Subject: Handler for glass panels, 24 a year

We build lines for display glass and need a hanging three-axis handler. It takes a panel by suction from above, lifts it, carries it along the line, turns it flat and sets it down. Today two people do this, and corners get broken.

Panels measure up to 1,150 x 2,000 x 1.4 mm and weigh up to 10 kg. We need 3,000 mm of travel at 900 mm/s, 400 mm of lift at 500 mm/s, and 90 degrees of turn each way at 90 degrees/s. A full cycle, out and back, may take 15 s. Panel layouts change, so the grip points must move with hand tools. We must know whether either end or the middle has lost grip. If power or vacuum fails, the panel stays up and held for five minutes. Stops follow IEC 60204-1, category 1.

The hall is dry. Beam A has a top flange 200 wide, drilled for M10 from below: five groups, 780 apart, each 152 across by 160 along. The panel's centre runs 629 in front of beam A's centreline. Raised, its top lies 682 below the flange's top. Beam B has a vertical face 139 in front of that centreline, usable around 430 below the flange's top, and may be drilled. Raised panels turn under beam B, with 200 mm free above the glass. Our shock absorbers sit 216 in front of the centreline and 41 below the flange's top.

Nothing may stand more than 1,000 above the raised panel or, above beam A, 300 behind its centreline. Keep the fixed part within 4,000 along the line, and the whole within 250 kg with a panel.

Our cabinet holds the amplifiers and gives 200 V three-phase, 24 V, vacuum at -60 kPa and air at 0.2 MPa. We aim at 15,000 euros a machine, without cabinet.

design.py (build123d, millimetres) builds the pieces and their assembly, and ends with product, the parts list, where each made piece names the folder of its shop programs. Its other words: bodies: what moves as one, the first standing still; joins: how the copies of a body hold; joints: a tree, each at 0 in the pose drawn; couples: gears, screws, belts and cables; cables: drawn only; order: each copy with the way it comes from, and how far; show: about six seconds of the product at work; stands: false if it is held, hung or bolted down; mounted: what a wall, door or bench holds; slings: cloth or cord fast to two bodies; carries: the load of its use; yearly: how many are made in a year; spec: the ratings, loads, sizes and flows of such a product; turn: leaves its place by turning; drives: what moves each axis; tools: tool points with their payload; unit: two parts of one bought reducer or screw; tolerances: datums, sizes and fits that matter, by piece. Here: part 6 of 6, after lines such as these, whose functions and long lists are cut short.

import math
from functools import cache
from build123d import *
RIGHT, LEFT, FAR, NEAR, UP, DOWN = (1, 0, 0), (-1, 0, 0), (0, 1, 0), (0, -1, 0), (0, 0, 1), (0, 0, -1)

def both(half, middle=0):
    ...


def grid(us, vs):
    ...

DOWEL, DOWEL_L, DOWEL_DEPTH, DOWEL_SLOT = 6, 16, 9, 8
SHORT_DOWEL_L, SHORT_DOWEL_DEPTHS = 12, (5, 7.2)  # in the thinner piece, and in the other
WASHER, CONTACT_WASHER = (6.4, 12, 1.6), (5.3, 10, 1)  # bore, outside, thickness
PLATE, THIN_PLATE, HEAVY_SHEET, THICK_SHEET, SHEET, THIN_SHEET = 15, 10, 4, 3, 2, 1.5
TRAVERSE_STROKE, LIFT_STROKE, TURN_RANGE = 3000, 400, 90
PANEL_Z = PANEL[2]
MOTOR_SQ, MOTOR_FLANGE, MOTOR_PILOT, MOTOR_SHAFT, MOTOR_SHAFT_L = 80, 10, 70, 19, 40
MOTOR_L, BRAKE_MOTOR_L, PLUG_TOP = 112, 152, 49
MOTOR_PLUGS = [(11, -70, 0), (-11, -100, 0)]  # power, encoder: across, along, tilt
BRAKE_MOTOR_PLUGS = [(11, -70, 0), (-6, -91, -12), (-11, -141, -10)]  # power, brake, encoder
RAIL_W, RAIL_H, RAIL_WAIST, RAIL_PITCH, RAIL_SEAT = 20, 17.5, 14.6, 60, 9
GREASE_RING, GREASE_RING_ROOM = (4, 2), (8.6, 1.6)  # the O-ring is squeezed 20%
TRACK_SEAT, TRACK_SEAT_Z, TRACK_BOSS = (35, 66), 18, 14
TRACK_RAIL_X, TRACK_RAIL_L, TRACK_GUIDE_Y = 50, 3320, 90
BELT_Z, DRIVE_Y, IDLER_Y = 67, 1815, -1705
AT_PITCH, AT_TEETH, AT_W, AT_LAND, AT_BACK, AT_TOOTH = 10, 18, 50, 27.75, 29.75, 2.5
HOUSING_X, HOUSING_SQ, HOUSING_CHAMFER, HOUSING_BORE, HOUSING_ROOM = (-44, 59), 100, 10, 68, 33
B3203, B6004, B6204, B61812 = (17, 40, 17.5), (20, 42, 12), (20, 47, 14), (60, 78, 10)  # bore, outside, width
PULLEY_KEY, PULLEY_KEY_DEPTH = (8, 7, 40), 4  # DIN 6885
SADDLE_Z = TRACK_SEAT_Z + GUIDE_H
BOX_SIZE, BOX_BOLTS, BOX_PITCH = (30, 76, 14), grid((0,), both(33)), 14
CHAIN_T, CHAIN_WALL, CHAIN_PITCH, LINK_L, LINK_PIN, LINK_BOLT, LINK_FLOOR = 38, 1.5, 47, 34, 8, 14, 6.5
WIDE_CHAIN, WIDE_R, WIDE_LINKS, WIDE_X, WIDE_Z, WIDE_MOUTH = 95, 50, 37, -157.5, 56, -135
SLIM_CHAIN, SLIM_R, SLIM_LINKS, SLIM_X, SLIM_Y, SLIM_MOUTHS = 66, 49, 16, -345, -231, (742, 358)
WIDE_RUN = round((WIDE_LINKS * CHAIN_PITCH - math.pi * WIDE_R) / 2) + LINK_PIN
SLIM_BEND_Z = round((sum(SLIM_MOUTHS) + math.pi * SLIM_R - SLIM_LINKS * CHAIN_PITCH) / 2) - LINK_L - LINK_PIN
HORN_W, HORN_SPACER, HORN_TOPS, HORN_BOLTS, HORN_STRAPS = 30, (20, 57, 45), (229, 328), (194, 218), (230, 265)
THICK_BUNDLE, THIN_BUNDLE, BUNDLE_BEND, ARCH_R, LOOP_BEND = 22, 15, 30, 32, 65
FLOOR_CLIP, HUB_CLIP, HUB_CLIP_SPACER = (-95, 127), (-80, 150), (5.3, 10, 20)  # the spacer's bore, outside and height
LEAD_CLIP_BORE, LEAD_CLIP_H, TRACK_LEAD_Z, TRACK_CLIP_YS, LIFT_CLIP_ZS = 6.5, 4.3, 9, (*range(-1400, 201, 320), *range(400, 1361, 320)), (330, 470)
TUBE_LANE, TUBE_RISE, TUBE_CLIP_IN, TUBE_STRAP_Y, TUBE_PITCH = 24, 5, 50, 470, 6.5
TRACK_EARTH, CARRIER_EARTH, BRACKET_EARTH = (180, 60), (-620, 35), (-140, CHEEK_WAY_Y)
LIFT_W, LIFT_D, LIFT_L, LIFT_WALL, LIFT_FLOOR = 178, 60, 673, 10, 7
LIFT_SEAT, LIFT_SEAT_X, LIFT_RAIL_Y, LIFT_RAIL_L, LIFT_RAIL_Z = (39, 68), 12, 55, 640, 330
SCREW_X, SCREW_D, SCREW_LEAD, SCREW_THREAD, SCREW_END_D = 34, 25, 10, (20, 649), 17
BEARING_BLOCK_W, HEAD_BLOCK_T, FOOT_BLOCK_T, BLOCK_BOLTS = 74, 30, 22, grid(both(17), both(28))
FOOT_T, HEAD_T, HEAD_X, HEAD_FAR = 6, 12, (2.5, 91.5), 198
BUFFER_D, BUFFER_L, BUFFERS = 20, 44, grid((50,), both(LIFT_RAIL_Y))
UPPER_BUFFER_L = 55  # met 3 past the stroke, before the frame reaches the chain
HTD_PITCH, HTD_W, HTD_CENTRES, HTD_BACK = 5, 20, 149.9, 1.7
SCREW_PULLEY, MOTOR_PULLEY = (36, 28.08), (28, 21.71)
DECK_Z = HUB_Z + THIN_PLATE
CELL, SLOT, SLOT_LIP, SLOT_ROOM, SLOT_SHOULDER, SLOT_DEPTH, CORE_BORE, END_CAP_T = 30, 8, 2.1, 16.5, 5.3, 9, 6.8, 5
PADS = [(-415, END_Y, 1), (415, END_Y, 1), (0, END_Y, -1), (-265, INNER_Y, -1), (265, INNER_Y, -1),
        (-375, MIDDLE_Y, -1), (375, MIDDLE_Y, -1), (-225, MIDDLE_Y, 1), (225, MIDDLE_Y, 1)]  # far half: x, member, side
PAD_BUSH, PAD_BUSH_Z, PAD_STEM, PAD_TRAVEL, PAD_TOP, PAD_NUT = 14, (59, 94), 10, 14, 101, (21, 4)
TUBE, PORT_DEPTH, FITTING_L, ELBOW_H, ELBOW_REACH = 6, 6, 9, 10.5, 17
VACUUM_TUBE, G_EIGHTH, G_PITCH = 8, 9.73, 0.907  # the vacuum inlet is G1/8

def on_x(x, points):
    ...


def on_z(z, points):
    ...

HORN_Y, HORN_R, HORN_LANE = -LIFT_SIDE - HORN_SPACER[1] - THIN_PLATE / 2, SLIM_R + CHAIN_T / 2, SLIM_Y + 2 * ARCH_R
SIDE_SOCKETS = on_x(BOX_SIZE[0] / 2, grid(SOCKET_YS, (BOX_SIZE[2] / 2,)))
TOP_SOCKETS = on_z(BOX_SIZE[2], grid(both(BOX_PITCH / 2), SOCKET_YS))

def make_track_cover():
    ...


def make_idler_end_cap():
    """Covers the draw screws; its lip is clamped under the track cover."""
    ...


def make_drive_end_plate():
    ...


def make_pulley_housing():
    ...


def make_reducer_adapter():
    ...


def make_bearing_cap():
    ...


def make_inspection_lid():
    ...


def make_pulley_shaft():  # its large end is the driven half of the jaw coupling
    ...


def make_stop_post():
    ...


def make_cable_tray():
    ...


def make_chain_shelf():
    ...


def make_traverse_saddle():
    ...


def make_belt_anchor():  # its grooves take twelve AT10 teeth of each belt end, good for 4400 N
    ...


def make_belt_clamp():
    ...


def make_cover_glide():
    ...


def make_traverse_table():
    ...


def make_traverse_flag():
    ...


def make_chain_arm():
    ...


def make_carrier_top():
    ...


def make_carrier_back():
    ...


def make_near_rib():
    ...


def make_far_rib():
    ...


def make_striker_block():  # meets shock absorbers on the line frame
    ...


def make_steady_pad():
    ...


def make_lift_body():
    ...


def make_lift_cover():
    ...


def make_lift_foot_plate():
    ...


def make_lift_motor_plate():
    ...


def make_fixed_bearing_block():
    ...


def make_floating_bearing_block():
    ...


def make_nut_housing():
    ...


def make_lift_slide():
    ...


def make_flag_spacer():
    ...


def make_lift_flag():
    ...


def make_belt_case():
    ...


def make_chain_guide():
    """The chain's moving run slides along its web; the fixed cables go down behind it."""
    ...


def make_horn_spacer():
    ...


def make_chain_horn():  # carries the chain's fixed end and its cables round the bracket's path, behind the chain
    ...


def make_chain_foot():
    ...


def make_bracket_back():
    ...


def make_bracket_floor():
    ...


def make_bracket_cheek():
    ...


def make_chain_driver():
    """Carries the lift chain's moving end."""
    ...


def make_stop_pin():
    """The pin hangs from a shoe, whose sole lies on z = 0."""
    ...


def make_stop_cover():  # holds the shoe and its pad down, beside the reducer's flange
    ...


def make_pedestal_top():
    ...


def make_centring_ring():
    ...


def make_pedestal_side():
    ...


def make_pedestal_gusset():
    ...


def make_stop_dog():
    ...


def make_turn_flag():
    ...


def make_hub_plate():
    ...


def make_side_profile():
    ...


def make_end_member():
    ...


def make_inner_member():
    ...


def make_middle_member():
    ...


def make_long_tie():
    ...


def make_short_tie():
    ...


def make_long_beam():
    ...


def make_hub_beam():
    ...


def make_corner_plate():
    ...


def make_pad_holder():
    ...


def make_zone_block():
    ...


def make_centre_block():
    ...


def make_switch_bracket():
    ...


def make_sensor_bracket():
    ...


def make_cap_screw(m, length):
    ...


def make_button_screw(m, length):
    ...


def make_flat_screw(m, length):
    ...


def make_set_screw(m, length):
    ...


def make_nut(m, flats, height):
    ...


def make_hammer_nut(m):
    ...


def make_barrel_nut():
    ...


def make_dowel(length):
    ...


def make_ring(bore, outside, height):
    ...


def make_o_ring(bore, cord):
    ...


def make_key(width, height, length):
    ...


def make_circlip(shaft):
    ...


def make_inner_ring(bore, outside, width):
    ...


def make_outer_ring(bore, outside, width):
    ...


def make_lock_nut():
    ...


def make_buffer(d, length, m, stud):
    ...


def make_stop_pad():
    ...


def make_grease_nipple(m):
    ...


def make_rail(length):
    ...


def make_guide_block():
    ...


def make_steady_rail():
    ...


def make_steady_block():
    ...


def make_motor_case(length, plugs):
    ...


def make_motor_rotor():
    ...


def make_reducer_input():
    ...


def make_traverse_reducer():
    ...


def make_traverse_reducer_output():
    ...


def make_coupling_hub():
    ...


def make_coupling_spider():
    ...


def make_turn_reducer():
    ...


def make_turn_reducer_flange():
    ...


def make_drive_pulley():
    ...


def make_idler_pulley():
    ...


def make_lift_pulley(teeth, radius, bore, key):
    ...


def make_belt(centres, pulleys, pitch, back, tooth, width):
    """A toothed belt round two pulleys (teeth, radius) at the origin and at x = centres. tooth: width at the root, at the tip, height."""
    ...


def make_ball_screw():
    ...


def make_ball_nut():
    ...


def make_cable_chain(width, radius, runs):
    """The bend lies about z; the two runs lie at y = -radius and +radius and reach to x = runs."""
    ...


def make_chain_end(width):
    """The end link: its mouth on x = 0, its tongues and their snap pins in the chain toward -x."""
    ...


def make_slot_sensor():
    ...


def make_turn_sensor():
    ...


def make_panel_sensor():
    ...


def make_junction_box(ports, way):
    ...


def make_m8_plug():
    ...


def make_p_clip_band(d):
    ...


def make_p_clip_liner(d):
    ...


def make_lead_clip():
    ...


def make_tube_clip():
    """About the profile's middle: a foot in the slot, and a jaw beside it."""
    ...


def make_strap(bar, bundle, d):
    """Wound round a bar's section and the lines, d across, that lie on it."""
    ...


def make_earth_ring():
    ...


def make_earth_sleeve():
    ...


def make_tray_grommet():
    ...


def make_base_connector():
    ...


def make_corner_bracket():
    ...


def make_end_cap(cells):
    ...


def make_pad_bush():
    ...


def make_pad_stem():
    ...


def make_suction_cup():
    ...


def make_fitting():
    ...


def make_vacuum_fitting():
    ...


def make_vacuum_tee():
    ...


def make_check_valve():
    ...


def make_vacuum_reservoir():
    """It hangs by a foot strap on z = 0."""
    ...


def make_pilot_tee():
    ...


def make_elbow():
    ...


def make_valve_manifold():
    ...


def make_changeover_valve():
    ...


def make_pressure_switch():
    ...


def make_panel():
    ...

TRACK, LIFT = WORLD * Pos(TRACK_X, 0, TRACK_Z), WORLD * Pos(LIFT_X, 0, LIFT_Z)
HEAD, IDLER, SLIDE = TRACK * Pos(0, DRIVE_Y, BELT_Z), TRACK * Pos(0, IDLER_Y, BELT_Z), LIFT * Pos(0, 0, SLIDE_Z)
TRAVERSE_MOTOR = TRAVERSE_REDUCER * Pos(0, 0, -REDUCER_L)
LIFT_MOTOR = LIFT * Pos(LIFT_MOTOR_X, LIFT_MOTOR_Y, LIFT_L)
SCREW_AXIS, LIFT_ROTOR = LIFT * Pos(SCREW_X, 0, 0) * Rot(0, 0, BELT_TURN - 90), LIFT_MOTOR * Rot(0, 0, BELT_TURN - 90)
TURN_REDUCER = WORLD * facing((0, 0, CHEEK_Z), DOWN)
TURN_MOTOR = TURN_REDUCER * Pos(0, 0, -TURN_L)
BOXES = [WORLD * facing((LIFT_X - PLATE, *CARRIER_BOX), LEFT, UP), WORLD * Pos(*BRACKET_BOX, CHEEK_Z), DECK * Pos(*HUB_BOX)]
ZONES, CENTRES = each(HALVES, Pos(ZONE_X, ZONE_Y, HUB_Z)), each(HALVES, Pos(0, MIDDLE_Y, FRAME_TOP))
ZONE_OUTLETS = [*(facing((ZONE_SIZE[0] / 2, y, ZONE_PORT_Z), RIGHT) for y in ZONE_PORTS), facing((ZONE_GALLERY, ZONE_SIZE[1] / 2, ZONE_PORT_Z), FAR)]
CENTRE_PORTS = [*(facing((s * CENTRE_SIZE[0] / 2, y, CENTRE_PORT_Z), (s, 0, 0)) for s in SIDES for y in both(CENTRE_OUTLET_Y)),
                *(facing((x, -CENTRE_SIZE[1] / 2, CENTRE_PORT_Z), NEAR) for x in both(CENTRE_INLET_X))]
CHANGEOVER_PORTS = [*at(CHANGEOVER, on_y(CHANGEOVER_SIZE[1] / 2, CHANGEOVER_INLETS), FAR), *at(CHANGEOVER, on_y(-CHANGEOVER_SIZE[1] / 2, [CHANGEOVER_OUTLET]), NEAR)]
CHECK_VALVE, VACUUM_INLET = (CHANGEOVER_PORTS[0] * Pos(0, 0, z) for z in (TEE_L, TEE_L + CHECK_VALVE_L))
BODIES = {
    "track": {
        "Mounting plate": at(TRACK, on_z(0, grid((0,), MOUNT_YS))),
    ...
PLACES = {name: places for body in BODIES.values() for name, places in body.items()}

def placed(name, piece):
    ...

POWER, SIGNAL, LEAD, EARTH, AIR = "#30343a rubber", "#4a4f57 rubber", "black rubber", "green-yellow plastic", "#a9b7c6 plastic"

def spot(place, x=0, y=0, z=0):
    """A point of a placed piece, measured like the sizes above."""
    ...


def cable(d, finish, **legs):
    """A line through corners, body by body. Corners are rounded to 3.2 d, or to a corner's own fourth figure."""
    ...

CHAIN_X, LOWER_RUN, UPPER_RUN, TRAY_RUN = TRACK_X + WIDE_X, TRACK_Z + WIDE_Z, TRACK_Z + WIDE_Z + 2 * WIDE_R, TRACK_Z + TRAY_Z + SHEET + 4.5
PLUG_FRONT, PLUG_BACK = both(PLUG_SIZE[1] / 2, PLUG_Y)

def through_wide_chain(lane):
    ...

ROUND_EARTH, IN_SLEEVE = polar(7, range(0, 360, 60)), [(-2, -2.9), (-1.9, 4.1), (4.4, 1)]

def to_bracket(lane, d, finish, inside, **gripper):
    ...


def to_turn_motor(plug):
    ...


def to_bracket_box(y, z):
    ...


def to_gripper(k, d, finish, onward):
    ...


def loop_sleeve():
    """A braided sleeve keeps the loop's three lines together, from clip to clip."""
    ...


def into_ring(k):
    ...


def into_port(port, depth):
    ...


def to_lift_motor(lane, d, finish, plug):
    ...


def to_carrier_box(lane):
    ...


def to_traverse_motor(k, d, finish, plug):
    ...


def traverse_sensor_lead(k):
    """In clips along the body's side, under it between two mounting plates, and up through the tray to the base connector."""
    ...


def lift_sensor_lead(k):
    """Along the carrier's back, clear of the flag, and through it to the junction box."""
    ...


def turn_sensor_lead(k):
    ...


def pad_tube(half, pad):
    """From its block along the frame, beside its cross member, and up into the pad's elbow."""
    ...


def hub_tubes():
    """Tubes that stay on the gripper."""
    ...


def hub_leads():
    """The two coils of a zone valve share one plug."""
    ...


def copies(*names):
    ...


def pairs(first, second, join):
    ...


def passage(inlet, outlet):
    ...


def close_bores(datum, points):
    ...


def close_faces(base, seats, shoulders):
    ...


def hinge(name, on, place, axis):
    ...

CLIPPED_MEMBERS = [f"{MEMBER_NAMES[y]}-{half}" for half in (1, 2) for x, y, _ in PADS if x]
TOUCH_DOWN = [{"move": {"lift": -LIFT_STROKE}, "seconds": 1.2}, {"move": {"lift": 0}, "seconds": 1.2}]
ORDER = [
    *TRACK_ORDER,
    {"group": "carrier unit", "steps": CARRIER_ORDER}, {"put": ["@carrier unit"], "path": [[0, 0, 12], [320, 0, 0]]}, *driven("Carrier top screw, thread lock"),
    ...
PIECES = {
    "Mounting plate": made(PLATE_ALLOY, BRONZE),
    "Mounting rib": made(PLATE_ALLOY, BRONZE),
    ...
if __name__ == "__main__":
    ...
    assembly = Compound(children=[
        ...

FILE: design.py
        *placed("Idler end cap", make_idler_end_cap()),  # Idler end cap
        *placed("Drive end plate", make_drive_end_plate()),  # Drive end plate
        *placed("Drive end screw", make_cap_screw(5, 16)),  # Drive end screw
        *placed("Pulley housing", make_pulley_housing()),  # Pulley housing
        *placed("Housing screw", make_cap_screw(6, 20)),  # Housing screw
        *placed("Reducer adapter", make_reducer_adapter()),  # Reducer adapter
        *placed("Adapter screw", make_cap_screw(6, 35)),  # Adapter screw
        *placed("Socket bearing outer ring", make_outer_ring(*B61812)),  # Socket bearing outer ring
        *placed("Locating bearing outer ring", make_outer_ring(*B6204)),  # Locating bearing outer ring
        *placed("Bearing cap", make_bearing_cap()),  # Bearing cap
        *placed("Bearing cap screw", make_button_screw(4, 10)),  # Bearing cap screw
        *placed("Inspection lid", make_inspection_lid()),  # Inspection lid
        *placed("Lid screw", make_button_screw(3, 8)),  # Lid screw
        *placed("Traverse reducer", make_traverse_reducer()),  # Traverse reducer
        *placed("Traverse reducer screw", make_cap_screw(6, 20)),  # Traverse reducer screw
        *placed("Traverse motor", make_motor_case(MOTOR_L, MOTOR_PLUGS)),  # Traverse motor
        *placed("Traverse motor screw", make_cap_screw(6, 20)),  # Traverse motor screw
        *placed("Traverse belt", make_belt(DRIVE_Y - IDLER_Y, [(AT_TEETH, AT_LAND)] * 2, AT_PITCH, AT_BACK - AT_LAND, (7.4, 5, AT_TOOTH), AT_W)),  # Traverse belt
        *placed("Track cover", make_track_cover()),  # Track cover
        *placed("Track cover screw", make_button_screw(4, 12)),  # Track cover screw
        *placed("Traverse sensor", make_slot_sensor()),  # Traverse sensor
        *placed("Traverse sensor screw", make_cap_screw(3, 8)),  # Traverse sensor screw
        *placed("Chain shelf", make_chain_shelf()),  # Chain shelf
        *placed("Shelf screw", make_button_screw(4, 8)),  # Shelf screw
        *placed("Cable tray", make_cable_tray()),  # Cable tray
        *placed("Tray screw", make_button_screw(4, 10)),  # Tray screw
        *placed("Tray grommet", make_tray_grommet()),  # Tray grommet
        *placed("Track lead clip", make_lead_clip()),  # Track lead clip
        *placed("Track earth washer", make_ring(*CONTACT_WASHER)),  # Track earth washer
        *placed("Track earth ring", make_earth_ring()),  # Track earth ring
        *placed("Track earth sleeve", make_earth_sleeve()),  # Track earth sleeve
        *placed("Track earth screw", make_cap_screw(5, 10)),  # Track earth screw
        *placed("Base connector", make_base_connector()),  # Base connector
        *placed("Shelf end link", make_chain_end(WIDE_CHAIN)),  # Shelf end link
        *placed("Shelf link screw", make_button_screw(4, 8)),  # Shelf link screw
        *placed("Traverse cable chain", make_cable_chain(WIDE_CHAIN, WIDE_R, (WIDE_RUN, WIDE_RUN))),  # Traverse cable chain
        *placed("Steady rail", make_steady_rail()),  # Steady rail
        *placed("Stop post", make_stop_post()),  # Stop post
        *placed("Post stud, thread lock", make_set_screw(6, 16)),  # Post stud, thread lock
        *placed("Traverse buffer", make_buffer(BUFFER_D, BUFFER_L, 6, FOOT_T)),  # Traverse buffer
        *placed("Idler pulley", make_idler_pulley()),  # Idler pulley
        *placed("Idler bearing outer ring", make_outer_ring(*B3203)),  # Idler bearing outer ring
        *placed("Pulley shaft", make_pulley_shaft()),  # Pulley shaft
        *placed("Drive pulley", make_drive_pulley()),  # Drive pulley
        *placed("Pulley key", make_key(*PULLEY_KEY)),  # Pulley key
        *placed("Pulley circlip", make_circlip(25)),  # Pulley circlip
        *placed("Shaft circlip", make_circlip(20)),  # Shaft circlip
        *placed("Socket bearing inner ring", make_inner_ring(*B61812)),  # Socket bearing inner ring
        *placed("Locating bearing inner ring", make_inner_ring(*B6204)),  # Locating bearing inner ring
        *placed("Traverse reducer output", make_traverse_reducer_output()),  # Traverse reducer output
        *placed("Coupling hub", make_coupling_hub()),  # Coupling hub
        *placed("Coupling screw", make_cap_screw(6, 20)),  # Coupling screw
        *placed("Coupling spider", make_coupling_spider()),  # Coupling spider
        *placed("Traverse motor rotor", make_motor_rotor()),  # Traverse motor rotor
        *placed("Traverse reducer input", make_reducer_input()),  # Traverse reducer input
        *placed("Traverse block", make_guide_block()),  # Traverse block
        *placed("Traverse saddle", make_traverse_saddle()),  # Traverse saddle
        *placed("Saddle screw", make_cap_screw(5, 12)),  # Saddle screw
        *placed("Saddle O-ring", make_o_ring(*GREASE_RING)),  # Saddle O-ring
        *placed("Saddle plug, thread lock", make_set_screw(5, 5)),  # Saddle plug, thread lock
        *placed("Saddle nipple", make_grease_nipple(8)),  # Saddle nipple
        *placed("Belt anchor", make_belt_anchor()),  # Belt anchor
        *placed("Belt anchor screw", make_cap_screw(5, 35)),  # Belt anchor screw
        *placed("Belt clamp", make_belt_clamp()),  # Belt clamp
        *placed("Belt clamp screw, thread lock", make_button_screw(5, 16)),  # Belt clamp screw, thread lock
        *placed("Cover glide", make_cover_glide()),  # Cover glide
        *placed("Glide screw", make_cap_screw(4, 25)),  # Glide screw
        *placed("Traverse table", make_traverse_table()),  # Traverse table
        *placed("Table screw", make_cap_screw(6, 20)),  # Table screw
        *placed("Table dowel", make_dowel(DOWEL_L)),  # Table dowel
        *placed("Traverse flag", make_traverse_flag()),  # Traverse flag
        *placed("Traverse flag screw", make_button_screw(3, 8)),  # Traverse flag screw
        *placed("Chain arm", make_chain_arm()),  # Chain arm
        *placed("Chain arm screw, thread lock", make_cap_screw(5, 12)),  # Chain arm screw, thread lock
        *placed("Arm end link", make_chain_end(WIDE_CHAIN)),  # Arm end link
        *placed("Arm link screw", make_button_screw(4, 8)),  # Arm link screw
        *placed("Carrier top", make_carrier_top()),  # Carrier top
        *placed("Carrier top screw, thread lock", make_cap_screw(8, 20)),  # Carrier top screw, thread lock
        *placed("Carrier back", make_carrier_back()),  # Carrier back
        *placed("Carrier back screw", make_cap_screw(6, 20)),  # Carrier back screw
        *placed("Carrier dowel", make_dowel(DOWEL_L)),  # Carrier dowel
        *placed("Near rib", make_near_rib()),  # Near rib
        *placed("Far rib", make_far_rib()),  # Far rib
        *placed("Near rib screw", make_cap_screw(6, 20)),  # Near rib screw
        *placed("Far rib screw", make_cap_screw(6, 20)),  # Far rib screw
        *placed("Striker block", make_striker_block()),  # Striker block
        *placed("Striker screw", make_cap_screw(5, 25)),  # Striker screw
        *placed("Steady pad", make_steady_pad()),  # Steady pad
        *placed("Steady pad screw", make_cap_screw(8, 30)),  # Steady pad screw
        *placed("Steady block", make_steady_block()),  # Steady block
        *placed("Steady block screw", make_cap_screw(8, 35)),  # Steady block screw
        *placed("Carrier junction box", make_junction_box(SIDE_SOCKETS, LEFT)),  # Carrier junction box
        *placed("Carrier box screw", make_cap_screw(4, 16)),  # Carrier box screw
        *placed("Carrier lead plug", make_m8_plug()),  # Carrier lead plug
        *placed("Near clip band", make_p_clip_band(THICK_BUNDLE)),  # Near clip band
        *placed("Near clip liner", make_p_clip_liner(THICK_BUNDLE)),  # Near clip liner
        *placed("Far clip band", make_p_clip_band(THIN_BUNDLE)),  # Far clip band
        *placed("Far clip liner", make_p_clip_liner(THIN_BUNDLE)),  # Far clip liner
        *placed("Carrier clip screw", make_cap_screw(5, 10)),  # Carrier clip screw
        *placed("Lift lead clip", make_lead_clip()),  # Lift lead clip
        *placed("Carrier earth washer", make_ring(*CONTACT_WASHER)),  # Carrier earth washer
        *placed("Carrier earth ring", make_earth_ring()),  # Carrier earth ring
        *placed("Carrier earth sleeve", make_earth_sleeve()),  # Carrier earth sleeve
        *placed("Carrier earth screw", make_cap_screw(5, 10)),  # Carrier earth screw
        *placed("Lift body", make_lift_body()),  # Lift body
        *placed("Lift body screw", make_cap_screw(8, 25)),  # Lift body screw
        *placed("Lift body dowel", make_dowel(SHORT_DOWEL_L)),  # Lift body dowel
        *placed("Lift rail", make_rail(LIFT_RAIL_L)),  # Lift rail
        *placed("Lift rail screw", make_cap_screw(5, 20)),  # Lift rail screw
        *placed("Fixed bearing block", make_fixed_bearing_block()),  # Fixed bearing block
        *placed("Thrust pair outer ring", make_outer_ring(*B6004[:2], 2 * B6004[2])),  # Thrust pair outer ring
        *placed("Floating bearing block", make_floating_bearing_block()),  # Floating bearing block
        *placed("Floating bearing outer ring", make_outer_ring(*B6004)),  # Floating bearing outer ring
        *placed("Lift foot plate", make_lift_foot_plate()),  # Lift foot plate
        *placed("Foot plate screw", make_flat_screw(4, 16)),  # Foot plate screw
        *placed("Floating block screw", make_button_screw(5, 12)),  # Floating block screw
        *placed("Lower buffer", make_buffer(BUFFER_D, BUFFER_L, 6, FOOT_T)),  # Lower buffer
        *placed("Upper buffer", make_buffer(BUFFER_D, UPPER_BUFFER_L, 6, FOOT_T)),  # Upper buffer
        *placed("Lift motor plate", make_lift_motor_plate()),  # Lift motor plate
        *placed("Motor plate screw", make_cap_screw(4, 20)),  # Motor plate screw
        *placed("Bearing block screw, thread lock", make_cap_screw(6, 16)),  # Bearing block screw, thread lock
        *placed("Lift cover", make_lift_cover()),  # Lift cover
        *placed("Lift cover top screw", make_cap_screw(4, 16)),  # Lift cover top screw
        *placed("Lift cover foot screw", make_flat_screw(4, 16)),  # Lift cover foot screw
        *placed("Lift motor", make_motor_case(BRAKE_MOTOR_L, BRAKE_MOTOR_PLUGS)),  # Lift motor
        *placed("Lift motor screw", make_cap_screw(6, 30)),  # Lift motor screw
        *placed("Lift motor washer", make_ring(*WASHER)),  # Lift motor washer
        *placed("Lift motor nut, thread lock", make_nut(6, 10, 5.2)),  # Lift motor nut, thread lock
        *placed("Lift belt", make_belt(HTD_CENTRES, [SCREW_PULLEY, MOTOR_PULLEY], HTD_PITCH, HTD_BACK, (3.4, 1.9, 2), HTD_W)),  # Lift belt
        *placed("Belt case", make_belt_case()),  # Belt case
        *placed("Case end screw", make_button_screw(3, 8)),  # Case end screw
        *placed("Case front screw", make_button_screw(3, 8)),  # Case front screw
        *placed("Lift sensor", make_slot_sensor()),  # Lift sensor
        *placed("Lift sensor screw", make_cap_screw(3, 8)),  # Lift sensor screw
        *placed("Chain guide", make_chain_guide()),  # Chain guide
        *placed("Chain guide screw, thread lock", make_button_screw(4, 10)),  # Chain guide screw, thread lock
        *placed("Horn spacer", make_horn_spacer()),  # Horn spacer
        *placed("Chain horn", make_chain_horn()),  # Chain horn
        *placed("Horn screw", make_cap_screw(6, 70)),  # Horn screw
        *placed("Horn strap", make_strap((HORN_W, THIN_PLATE), [((HORN_W - CHAIN_T) / 2, HORN_LANE - HORN_Y)], THICK_BUNDLE + 0.2)),  # Horn strap
        *placed("Chain foot", make_chain_foot()),  # Chain foot
        *placed("Chain foot screw, thread lock", make_button_screw(4, 12)),  # Chain foot screw, thread lock
        *placed("Foot end link", make_chain_end(SLIM_CHAIN)),  # Foot end link
        *placed("Foot link screw", make_button_screw(4, 10)),  # Foot link screw
        *placed("Lift cable chain", make_cable_chain(SLIM_CHAIN, SLIM_R, [z - LINK_L - SLIM_BEND_Z for z in SLIM_MOUTHS])),  # Lift cable chain
        *placed("Ball screw", make_ball_screw()),  # Ball screw
        *placed("Thrust pair inner ring", make_inner_ring(*B6004[:2], 2 * B6004[2])),  # Thrust pair inner ring
        *placed("Floating bearing inner ring", make_inner_ring(*B6004)),  # Floating bearing inner ring
        *placed("Foot circlip", make_circlip(20)),  # Foot circlip
        *placed("Bearing lock nut", make_lock_nut()),  # Bearing lock nut
        *placed("Driven pulley", make_lift_pulley(*SCREW_PULLEY, SCREW_END_D, 5)),  # Driven pulley
        *placed("Driven pulley key", make_key(5, 5, 25)),  # Driven pulley key
        *placed("Driven pulley set screw, thread lock", make_set_screw(5, 8)),  # Driven pulley set screw, thread lock
        *placed("Lift motor rotor", make_motor_rotor()),  # Lift motor rotor
        *placed("Motor pulley", make_lift_pulley(*MOTOR_PULLEY, MOTOR_SHAFT, 6)),  # Motor pulley
        *placed("Motor pulley set screw, thread lock", make_set_screw(5, 8)),  # Motor pulley set screw, thread lock
        *placed("Lift block", make_guide_block()),  # Lift block
        *placed("Ball nut", make_ball_nut()),  # Ball nut
        *placed("Nut housing", make_nut_housing()),  # Nut housing
        *placed("Nut flange screw", make_cap_screw(6, 20)),  # Nut flange screw
        *placed("Lift slide", make_lift_slide()),  # Lift slide
        *placed("Slide screw", make_cap_screw(5, 30)),  # Slide screw
        *placed("Nut housing screw", make_cap_screw(6, 20)),  # Nut housing screw
        *placed("Grease nipple", make_grease_nipple(6)),  # Grease nipple
        *placed("Grease port O-ring", make_o_ring(*GREASE_RING)),  # Grease port O-ring
        *placed("Ball nut nipple", make_grease_nipple(6)),  # Ball nut nipple
        *placed("Nut port O-ring", make_o_ring(*GREASE_RING)),  # Nut port O-ring
        *placed("Flag spacer", make_flag_spacer()),  # Flag spacer
        *placed("Lift flag", make_lift_flag()),  # Lift flag
        *placed("Lift flag screw", make_cap_screw(3, 20)),  # Lift flag screw
        *placed("Slide dowel", make_dowel(DOWEL_L)),  # Slide dowel
        *placed("Bracket back", make_bracket_back()),  # Bracket back
        *placed("Bracket screw", make_cap_screw(8, 30)),  # Bracket screw

        *placed("Bracket floor", make_bracket_floor()),  # Bracket floor
        *placed("Bracket cheek", make_bracket_cheek()),  # Bracket cheek
        *placed("Bracket back screw", make_cap_screw(6, 20)),  # Bracket back screw
        *placed("Bracket floor screw", make_cap_screw(6, 20)),  # Bracket floor screw
        *placed("Bracket floor dowel", make_dowel(DOWEL_L)),  # Bracket floor dowel
        *placed("Chain driver", make_chain_driver()),  # Chain driver
        *placed("Chain driver screw, thread lock", make_button_screw(5, 12)),  # Chain driver screw, thread lock
        *placed("Driver end link", make_chain_end(SLIM_CHAIN)),  # Driver end link
        *placed("Driver link screw", make_button_screw(4, 10)),  # Driver link screw
        *placed("Bracket clip band", make_p_clip_band(THICK_BUNDLE)),  # Bracket clip band
        *placed("Bracket clip liner", make_p_clip_liner(THICK_BUNDLE)),  # Bracket clip liner
        *placed("Bracket clip screw", make_cap_screw(5, 10)),  # Bracket clip screw
        *placed("Bracket earth washer", make_ring(*CONTACT_WASHER)),  # Bracket earth washer
        *placed("Bracket earth ring", make_earth_ring()),  # Bracket earth ring
        *placed("Bracket earth sleeve", make_earth_sleeve()),  # Bracket earth sleeve
        *placed("Bracket earth screw", make_cap_screw(5, 10)),  # Bracket earth screw
        *placed("Turn reducer", make_turn_reducer()),  # Turn reducer
        *placed("Turn reducer screw", make_cap_screw(5, 25)),  # Turn reducer screw
        *placed("Turn motor", make_motor_case(MOTOR_L, MOTOR_PLUGS)),  # Turn motor
        *placed("Turn motor screw", make_cap_screw(6, 20)),  # Turn motor screw
        *placed("Turn sensor", make_turn_sensor()),  # Turn sensor
        *placed("Turn sensor screw", make_cap_screw(3, 8)),  # Turn sensor screw
        *placed("Stop pin", make_stop_pin()),  # Stop pin
        *placed("Stop pad", make_stop_pad()),  # Stop pad
        *placed("Stop cover", make_stop_cover()),  # Stop cover
        *placed("Stop cover screw", make_button_screw(4, 12)),  # Stop cover screw
        *placed("Bracket junction box", make_junction_box(SIDE_SOCKETS, LEFT)),  # Bracket junction box
        *placed("Bracket box screw", make_cap_screw(4, 16)),  # Bracket box screw
        *placed("Bracket lead plug", make_m8_plug()),  # Bracket lead plug
        *placed("Floor clip band", make_p_clip_band(THIN_BUNDLE)),  # Floor clip band
        *placed("Floor clip liner", make_p_clip_liner(THIN_BUNDLE)),  # Floor clip liner
        *placed("Floor clip screw", make_cap_screw(5, 10)),  # Floor clip screw
        *placed("Turn motor rotor", make_motor_rotor()),  # Turn motor rotor
        *placed("Turn reducer input", make_reducer_input()),  # Turn reducer input
        *placed("Turn reducer flange", make_turn_reducer_flange()),  # Turn reducer flange
        *placed("Pedestal top", make_pedestal_top()),  # Pedestal top
        *placed("Centring ring", make_centring_ring()),  # Centring ring
        *placed("Flange dowel", make_dowel(SHORT_DOWEL_L)),  # Flange dowel
        *placed("Flange screw", make_cap_screw(6, 20)),  # Flange screw
        *placed("Pedestal side", make_pedestal_side()),  # Pedestal side
        *placed("Pedestal gusset", make_pedestal_gusset()),  # Pedestal gusset
        *placed("Gusset screw", make_cap_screw(6, 20)),  # Gusset screw
        *placed("Pedestal top screw, thread lock", make_cap_screw(6, 16)),  # Pedestal top screw, thread lock
        *placed("Pedestal foot screw, thread lock", make_cap_screw(6, 16)),  # Pedestal foot screw, thread lock
        *placed("Pedestal foot dowel", make_dowel(SHORT_DOWEL_L)),  # Pedestal foot dowel
        *placed("Pedestal top dowel", make_dowel(SHORT_DOWEL_L)),  # Pedestal top dowel
        *placed("Stop dog", make_stop_dog()),  # Stop dog
        *placed("Dog screw", make_cap_screw(5, 16)),  # Dog screw
        *placed("Dog dowel", make_dowel(DOWEL_L)),  # Dog dowel
        *placed("Turn flag", make_turn_flag()),  # Turn flag
        *placed("Turn flag screw", make_button_screw(3, 6)),  # Turn flag screw
        *placed("Hub plate", make_hub_plate()),  # Hub plate
        *placed("Hub screw, thread lock", make_cap_screw(6, 10)),  # Hub screw, thread lock
        *placed("Hub beam", make_hub_beam()),  # Hub beam
        *placed("Long beam", make_long_beam()),  # Long beam
        *placed("Side profile", make_side_profile()),  # Side profile
        *placed("End member", make_end_member()),  # End member
        *placed("Inner member", make_inner_member()),  # Inner member
        *placed("Middle member", make_middle_member()),  # Middle member
        *placed("Long tie", make_long_tie()),  # Long tie
        *placed("Short tie", make_short_tie()),  # Short tie
        *placed("Member barrel nut", make_barrel_nut()),  # Member barrel nut
        *placed("Member screw", make_cap_screw(6, 45)),  # Member screw
        *placed("Tie barrel nut", make_barrel_nut()),  # Tie barrel nut
        *placed("Tie screw", make_cap_screw(6, 45)),  # Tie screw
        *placed("Side profile cap", make_end_cap(1)),  # Side profile cap
        *placed("Long beam cap", make_end_cap(2)),  # Long beam cap
        *placed("Hub beam cap", make_end_cap(2)),  # Hub beam cap
        *placed("Corner bracket", make_corner_bracket()),  # Corner bracket
        *placed("Corner bracket screw, thread lock", make_button_screw(6, 10)),  # Corner bracket screw, thread lock
        *placed("Corner plate", make_corner_plate()),  # Corner plate
        *placed("Corner plate screw, thread lock", make_button_screw(6, 10)),  # Corner plate screw, thread lock
        *placed("Cross slot nut", make_hammer_nut(6)),  # Cross slot nut
        *placed("Lengthwise slot nut", make_hammer_nut(6)),  # Lengthwise slot nut
        *placed("Tube clip", make_tube_clip()),  # Tube clip
        *placed("Tube strap", make_strap((CELL, CELL), grid(both(2 * TUBE_PITCH), ((CELL + TUBE) / 2,)), TUBE + 0.2)),  # Tube strap
        *placed("Pad holder", make_pad_holder()),  # Pad holder
        *placed("Holder screw", make_cap_screw(6, 12)),  # Holder screw
        *placed("Pad bush", make_pad_bush()),  # Pad bush
        *placed("Pad nut", make_nut(PAD_BUSH, *PAD_NUT)),  # Pad nut
        *placed("Zone block", make_zone_block()),  # Zone block
        *placed("Zone block screw", make_cap_screw(4, 25)),  # Zone block screw
        *placed("Zone slot nut", make_hammer_nut(4)),  # Zone slot nut
        *placed("Gallery plug, thread lock", make_set_screw(8, 8)),  # Gallery plug, thread lock
        *placed("Zone elbow", make_elbow()),  # Zone elbow
        *placed("Zone fitting", make_fitting()),  # Zone fitting
        *placed("Centre block", make_centre_block()),  # Centre block
        *placed("Centre block screw", make_cap_screw(4, 16)),  # Centre block screw
        *placed("Centre slot nut", make_hammer_nut(4)),  # Centre slot nut
        *placed("Centre fitting", make_fitting()),  # Centre fitting
        *placed("Valve manifold", make_valve_manifold()),  # Valve manifold
        *placed("Manifold screw", make_cap_screw(4, 40)),  # Manifold screw
        *placed("Changeover valve", make_changeover_valve()),  # Changeover valve
        *placed("Changeover screw", make_button_screw(4, 10)),  # Changeover screw
        *placed("Vacuum tee", make_vacuum_tee()),  # Vacuum tee
        *placed("Tee fitting", make_fitting()),  # Tee fitting
        *placed("Check valve", make_check_valve()),  # Check valve
        *placed("Vacuum inlet fitting", make_vacuum_fitting()),  # Vacuum inlet fitting
        *placed("Valve fitting", make_fitting()),  # Valve fitting
        *placed("Pilot tee", make_pilot_tee()),  # Pilot tee
        *placed("Vacuum reservoir", make_vacuum_reservoir()),  # Vacuum reservoir
        *placed("Reservoir screw", make_button_screw(4, 12)),  # Reservoir screw
        *placed("Reservoir fitting", make_fitting()),  # Reservoir fitting
        *placed("Switch bracket", make_switch_bracket()),  # Switch bracket
        *placed("Switch bracket screw", make_button_screw(4, 10)),  # Switch bracket screw
        *placed("Pressure switch", make_pressure_switch()),  # Pressure switch
        *placed("Pressure switch screw", make_button_screw(3, 6)),  # Pressure switch screw
        *placed("Hub junction box", make_junction_box(TOP_SOCKETS, DOWN)),  # Hub junction box
        *placed("Hub box screw", make_cap_screw(4, 16)),  # Hub box screw
        *placed("Hub lead plug", make_m8_plug()),  # Hub lead plug
        *placed("Hub clip spacer", make_ring(*HUB_CLIP_SPACER)),  # Hub clip spacer
        *placed("Hub clip band", make_p_clip_band(THIN_BUNDLE)),  # Hub clip band
        *placed("Hub clip liner", make_p_clip_liner(THIN_BUNDLE)),  # Hub clip liner
        *placed("Hub clip screw", make_cap_screw(5, 30)),  # Hub clip screw
        *placed("Sensor bracket", make_sensor_bracket()),  # Sensor bracket
        *placed("Sensor bracket screw", make_button_screw(6, 10)),  # Sensor bracket screw
        *placed("Panel sensor", make_panel_sensor()),  # Panel sensor
        *placed("Panel sensor screw", make_button_screw(3, 8)),  # Panel sensor screw
        *placed("Pad stem", make_pad_stem()),  # Pad stem
        *placed("Suction cup", make_suction_cup()),  # Suction cup
        *placed("Pad elbow", make_elbow()),  # Pad elbow
        *placed("Panel", make_panel()),  # Panel
    ])

product = {
    "name": "Panel rotating transfer handler, three-axis gantry robot with suction gripper",
    "yearly": 24,
    "pieces": {name: entry if "bought" in entry else {"folder": name.lower().replace(" ", "_"), **entry} for name, entry in PIECES.items()},
    "bodies": {body: copies(*places) for body, places in BODIES.items()},
    "joins": [
        # The end links also pivot on their snap pins
        ["Traverse cable chain-1", "Shelf end link-1", "snap"], ["Traverse cable chain-1", "Arm end link-1", "snap"],
        ["Lift cable chain-1", "Driver end link-1", "snap"], ["Lift cable chain-1", "Foot end link-1", "snap"],
        *([ring, "Idler pulley-1", "press"] for ring in copies("Idler bearing outer ring")),
        ["Socket bearing inner ring-1", "Pulley shaft-1", "press"], ["Locating bearing inner ring-1", "Pulley shaft-1", "press"],
        ["Coupling hub-1", "Traverse reducer output-1", "clamp"], ["Coupling spider-1", "Coupling hub-1", "press"],
        ["Tray grommet-1", "Cable tray-1", "snap"], *([pin, "Stop dog-1", "press"] for pin in copies("Dog dowel")),
        *([clip, "Track idler half-1" if y < 0 else "Track drive half-1", "glue"] for clip, y in zip(copies("Track lead clip"), TRACK_CLIP_YS)),
        *([clip, "Carrier back-1", "glue"] for clip in copies("Lift lead clip")),
        *([clip, member, "clamp"] for clip, member in zip(copies("Tube clip"), CLIPPED_MEMBERS)),
        *([strap, "Chain horn-1", "tie"] for strap in copies("Horn strap")), *pairs("Tube strap", "Short tie", "tie"),
        ["Idler circlip-1", "Idler axle-1", "snap"], ["Pulley circlip-1", "Pulley shaft-1", "snap"],
        ["Shaft circlip-1", "Pulley shaft-1", "snap"], ["Foot circlip-1", "Ball screw-1", "snap"],
        *([cap, f"Side profile-{k}", "press"] for cap, k in zip(copies("Side profile cap"), (2, 1, 1, 2))),
        *([cap, f"Hub beam-{k}", "press"] for cap, k in zip(copies("Hub beam cap"), (2, 1, 1, 2))),
        *pairs("Long beam cap", "Long beam", "press"), *pairs("Suction cup", "Pad stem", "press"),  # caps hold by barbs that crush, cups are stretched over a barb
    ],
    "joints": [
        {"name": "traverse", "type": "slide", "on": "track", "moves": "carrier", "at": list((TRACK * Pos(0, 0, SADDLE_Z)).position), "axis": list(FAR), "range": list(both(TRAVERSE_STROKE / 2))},
        {"name": "lift", "type": "slide", "on": "carrier", "moves": "bracket", "at": list((SLIDE * Pos(SCREW_X, 0, 0)).position), "axis": list(UP), "range": [-LIFT_STROKE, 0]},
        {"name": "turn", "type": "hinge", "on": "bracket", "moves": "gripper", "at": list(TURN_REDUCER.position), "axis": list(UP), "range": list(both(TURN_RANGE))},
        hinge("drive pulley", "track", HEAD, RIGHT), hinge("idler", "track", IDLER, RIGHT), hinge("traverse rotor", "track", TRAVERSE_MOTOR, RIGHT),
        hinge("ball screw", "carrier", SCREW_AXIS * Pos(0, 0, LIFT_L - B6004[2]), UP), hinge("lift rotor", "carrier", LIFT_MOTOR, UP),
        hinge("turn rotor", "bracket", TURN_MOTOR, UP),
    ],
    "couples": [
        {"follows": "drive pulley", "drive": "traverse", "ratio": -360 / (AT_TEETH * AT_PITCH), "between": ["Drive pulley-1", "Belt anchor-1"], "belt": "Traverse belt-1"},
        {"follows": "idler", "drive": "drive pulley", "between": ["Idler pulley-1", "Drive pulley-1"], "belt": "Traverse belt-1"},
        {"follows": "traverse rotor", "drive": "drive pulley", "ratio": 10, "between": ["Traverse reducer input-1", "Traverse reducer output-1"], "unit": True},
        {"follows": "ball screw", "drive": "lift", "ratio": -360 / SCREW_LEAD, "between": ["Ball screw-1", "Ball nut-1"], "unit": True},
        {"follows": "lift rotor", "drive": "ball screw", "between": ["Motor pulley-1", "Driven pulley-1"], "belt": "Lift belt-1"},
        {"follows": "turn rotor", "drive": "turn", "ratio": 100, "between": ["Turn reducer input-1", "Turn reducer flange-1"], "unit": True},
    ],
    # The lift motor (3000 rpm rated, 6000 at most) runs 3860 rpm at full speed, where its 750 W give the rated force.
    # The amplifiers limit the lift's peak, and both torques of the turn to what its reducer bears.
    # With a panel on, they limit the traverse to 1500 N and the turn to 200 N m, which the cups hold without slip.
    "drives": [
        {"joint": "traverse", "by": ["Traverse motor-1", "Traverse motor rotor-1"], "rated": 790, "peak": 2750, "speed": 900},
        {"joint": "lift", "by": ["Lift motor-1", "Lift motor rotor-1"], "rated": 1350, "peak": 4700, "speed": 500, "brake": True},
        {"joint": "turn", "by": ["Turn motor-1", "Turn motor rotor-1"], "rated": 110, "peak": 330, "speed": 90},
    ],
    "tools": [{"on": "Panel-1", "at": [0, 0, PANEL_Z], "payload_kg": 10}],
    "slings": [["Traverse cable chain-1", "track", "carrier"], ["Lift cable chain-1", "carrier", "bracket"]],
    # Rails, all from the line's cabinet through the base connector:
    #   200 V three-phase from three 750 W servo amplifiers, 4.4 A rated and 17 A peak each, on 4 x 1.5 mm2 (8 mm cables);
    #   5 V 0.2 A from each amplifier to its encoder (6 mm cables);
    #   24 V 0.5 A from the lift amplifier's brake relay to the brake (5 mm cable);
    #   24 V 1 A from the PLC's supply: nine slot sensors, the panel sensor and three pressure switches go to PLC inputs, seven valve coils to PLC outputs,
    #   by 3 mm leads to the junction box of their link and one multicore from each box; the traverse sensors go straight to the connector;
    #   earth in each motor cable, and 2.5 mm2 wires of their own to track, carrier and bracket; the gripper has 24 V only.
    # Breakers, the 24 V fuse and the motors' overload trips are in the cabinet and its amplifiers.
    # The cabinet's stop button and guard switches open a two-channel safety relay. It stops the axes on a ramp within 0.3 s (IEC 60204-1, category 1),
    # then shuts the brake and takes the torque off. Without power, the amplifiers brake by shorting their motors. The zone valves keep their state.
    # Air: plant vacuum, -60 kPa (8 mm), non-return valve, tee to the reservoir, changeover valve, manifold, three zones with a pressure switch each, 18 pads.
    # Compressed air, 0.2 MPa (6 mm), pilots the zone valves and is the changeover valve's blow-off. If current, pump or tube fail, the reservoir keeps the cups evacuated.
    "cables": [
        to_traverse_motor(0, 8, POWER, MOTOR_PLUGS[0]), to_traverse_motor(1, 6, SIGNAL, MOTOR_PLUGS[1]),
        to_lift_motor((3.5, 0), 8, POWER, BRAKE_MOTOR_PLUGS[0]), to_lift_motor((-1.2, -4.8), 5, POWER, BRAKE_MOTOR_PLUGS[1]),
        to_lift_motor((-4.5, 0), 6, SIGNAL, BRAKE_MOTOR_PLUGS[2]), to_carrier_box((-1.2, 4.8)),
        to_bracket(ROUND_EARTH[1], 8, POWER, to_turn_motor(MOTOR_PLUGS[0])), to_bracket(ROUND_EARTH[0], 6, SIGNAL, to_turn_motor(MOTOR_PLUGS[1])),
        to_bracket(ROUND_EARTH[2], 5, SIGNAL, to_bracket_box),
        to_gripper(0, VACUUM_TUBE, AIR, into_port(VACUUM_INLET, 4)), to_gripper(1, TUBE, AIR, into_port(CHANGEOVER_PORTS[1], ELBOW_H + 9)),
        to_gripper(2, 6, SIGNAL, [(-76, 38, DECK_Z + 5), spot(BOXES[2], -BOX_SIZE[0] / 2, 32, 5)]), loop_sleeve(),
        cable(3.5, EARTH, track=[*on_z(LOWER_RUN, grid((CHAIN_X + 38,), (PLUG_BACK, PLUG_BACK + 12))), *into_ring(0)]),
        cable(3.5, EARTH, track=through_wide_chain(0), carrier=[(CHAIN_X, CARRIER_EARTH[1], UPPER_RUN), *into_ring(1)]),
        to_bracket((0, 0), 3.5, EARTH, lambda y, z: [(-215, y, z), *into_ring(2)]),
        *(lead(k) for lead in (traverse_sensor_lead, lift_sensor_lead, turn_sensor_lead) for k in range(3)),
        *hub_tubes(), *hub_leads(), *(pad_tube(half, pad) for half in (1, -1) for pad in PADS),
    ],
    "order": ORDER,
    "show": [
        *TOUCH_DOWN, {"move": {"traverse": TRAVERSE_STROKE / 2, "turn": TURN_RANGE}, "seconds": 2.4},
        *TOUCH_DOWN, {"move": {"traverse": 0, "turn": 0}, "seconds": 2.4},
    ],
    "carries": [{"on": copies("Pad bush"), "newtons": 100}],
    # It hangs in the line's frame, on a beam and against a second one; z = 0 is the carried panel
    "stands": False,
    "mounted": copies("Mounting plate", "Steady rail"),
    "spec": {
        "grams": 213000,
        "volts": 200, "watts": 2250,
        "flows": [passage(PLACES["Zone elbow"][0], ZONES[0] * ZONE_OUTLETS[-1]), passage(CENTRES[0] * CENTRE_PORTS[-1], CENTRES[0] * CENTRE_PORTS[0])],
    },
    "tolerances": {
        "Pulley housing": close_bores((HOUSING_X[0], 45, 0), [(HOUSING_X[0] + 5, 0, 0), (HOUSING_X[1] - 10, 0, 0)]),
        "Reducer adapter": close_bores((0, 45, 0), [(2, 0, 0)]),
        **{name: close_faces((0, y, 0), [(x, y, TRACK_SEAT_Z) for x in both(TRACK_RAIL_X)], [(x, y, TRACK_SEAT_Z + 1) for x in both(TRACK_RAIL_X - RAIL_W / 2)])
           for name, y in zip(("Track idler half", "Track drive half"), both(10 * RAIL_PITCH))},
        "Lift body": close_faces((0, 0, RAIL_PITCH), on_x(LIFT_SEAT_X, grid(both(LIFT_RAIL_Y), (RAIL_PITCH,))),
                                 on_x(LIFT_SEAT_X + 1, grid(both(LIFT_RAIL_Y - RAIL_W / 2), (RAIL_PITCH,)))),
        "Fixed bearing block": close_bores((0, 30, HEAD_BLOCK_T), [(0, 0, HEAD_BLOCK_T - 10)]),
        "together": [["Stop dog", "Pedestal top"]],
    },
}
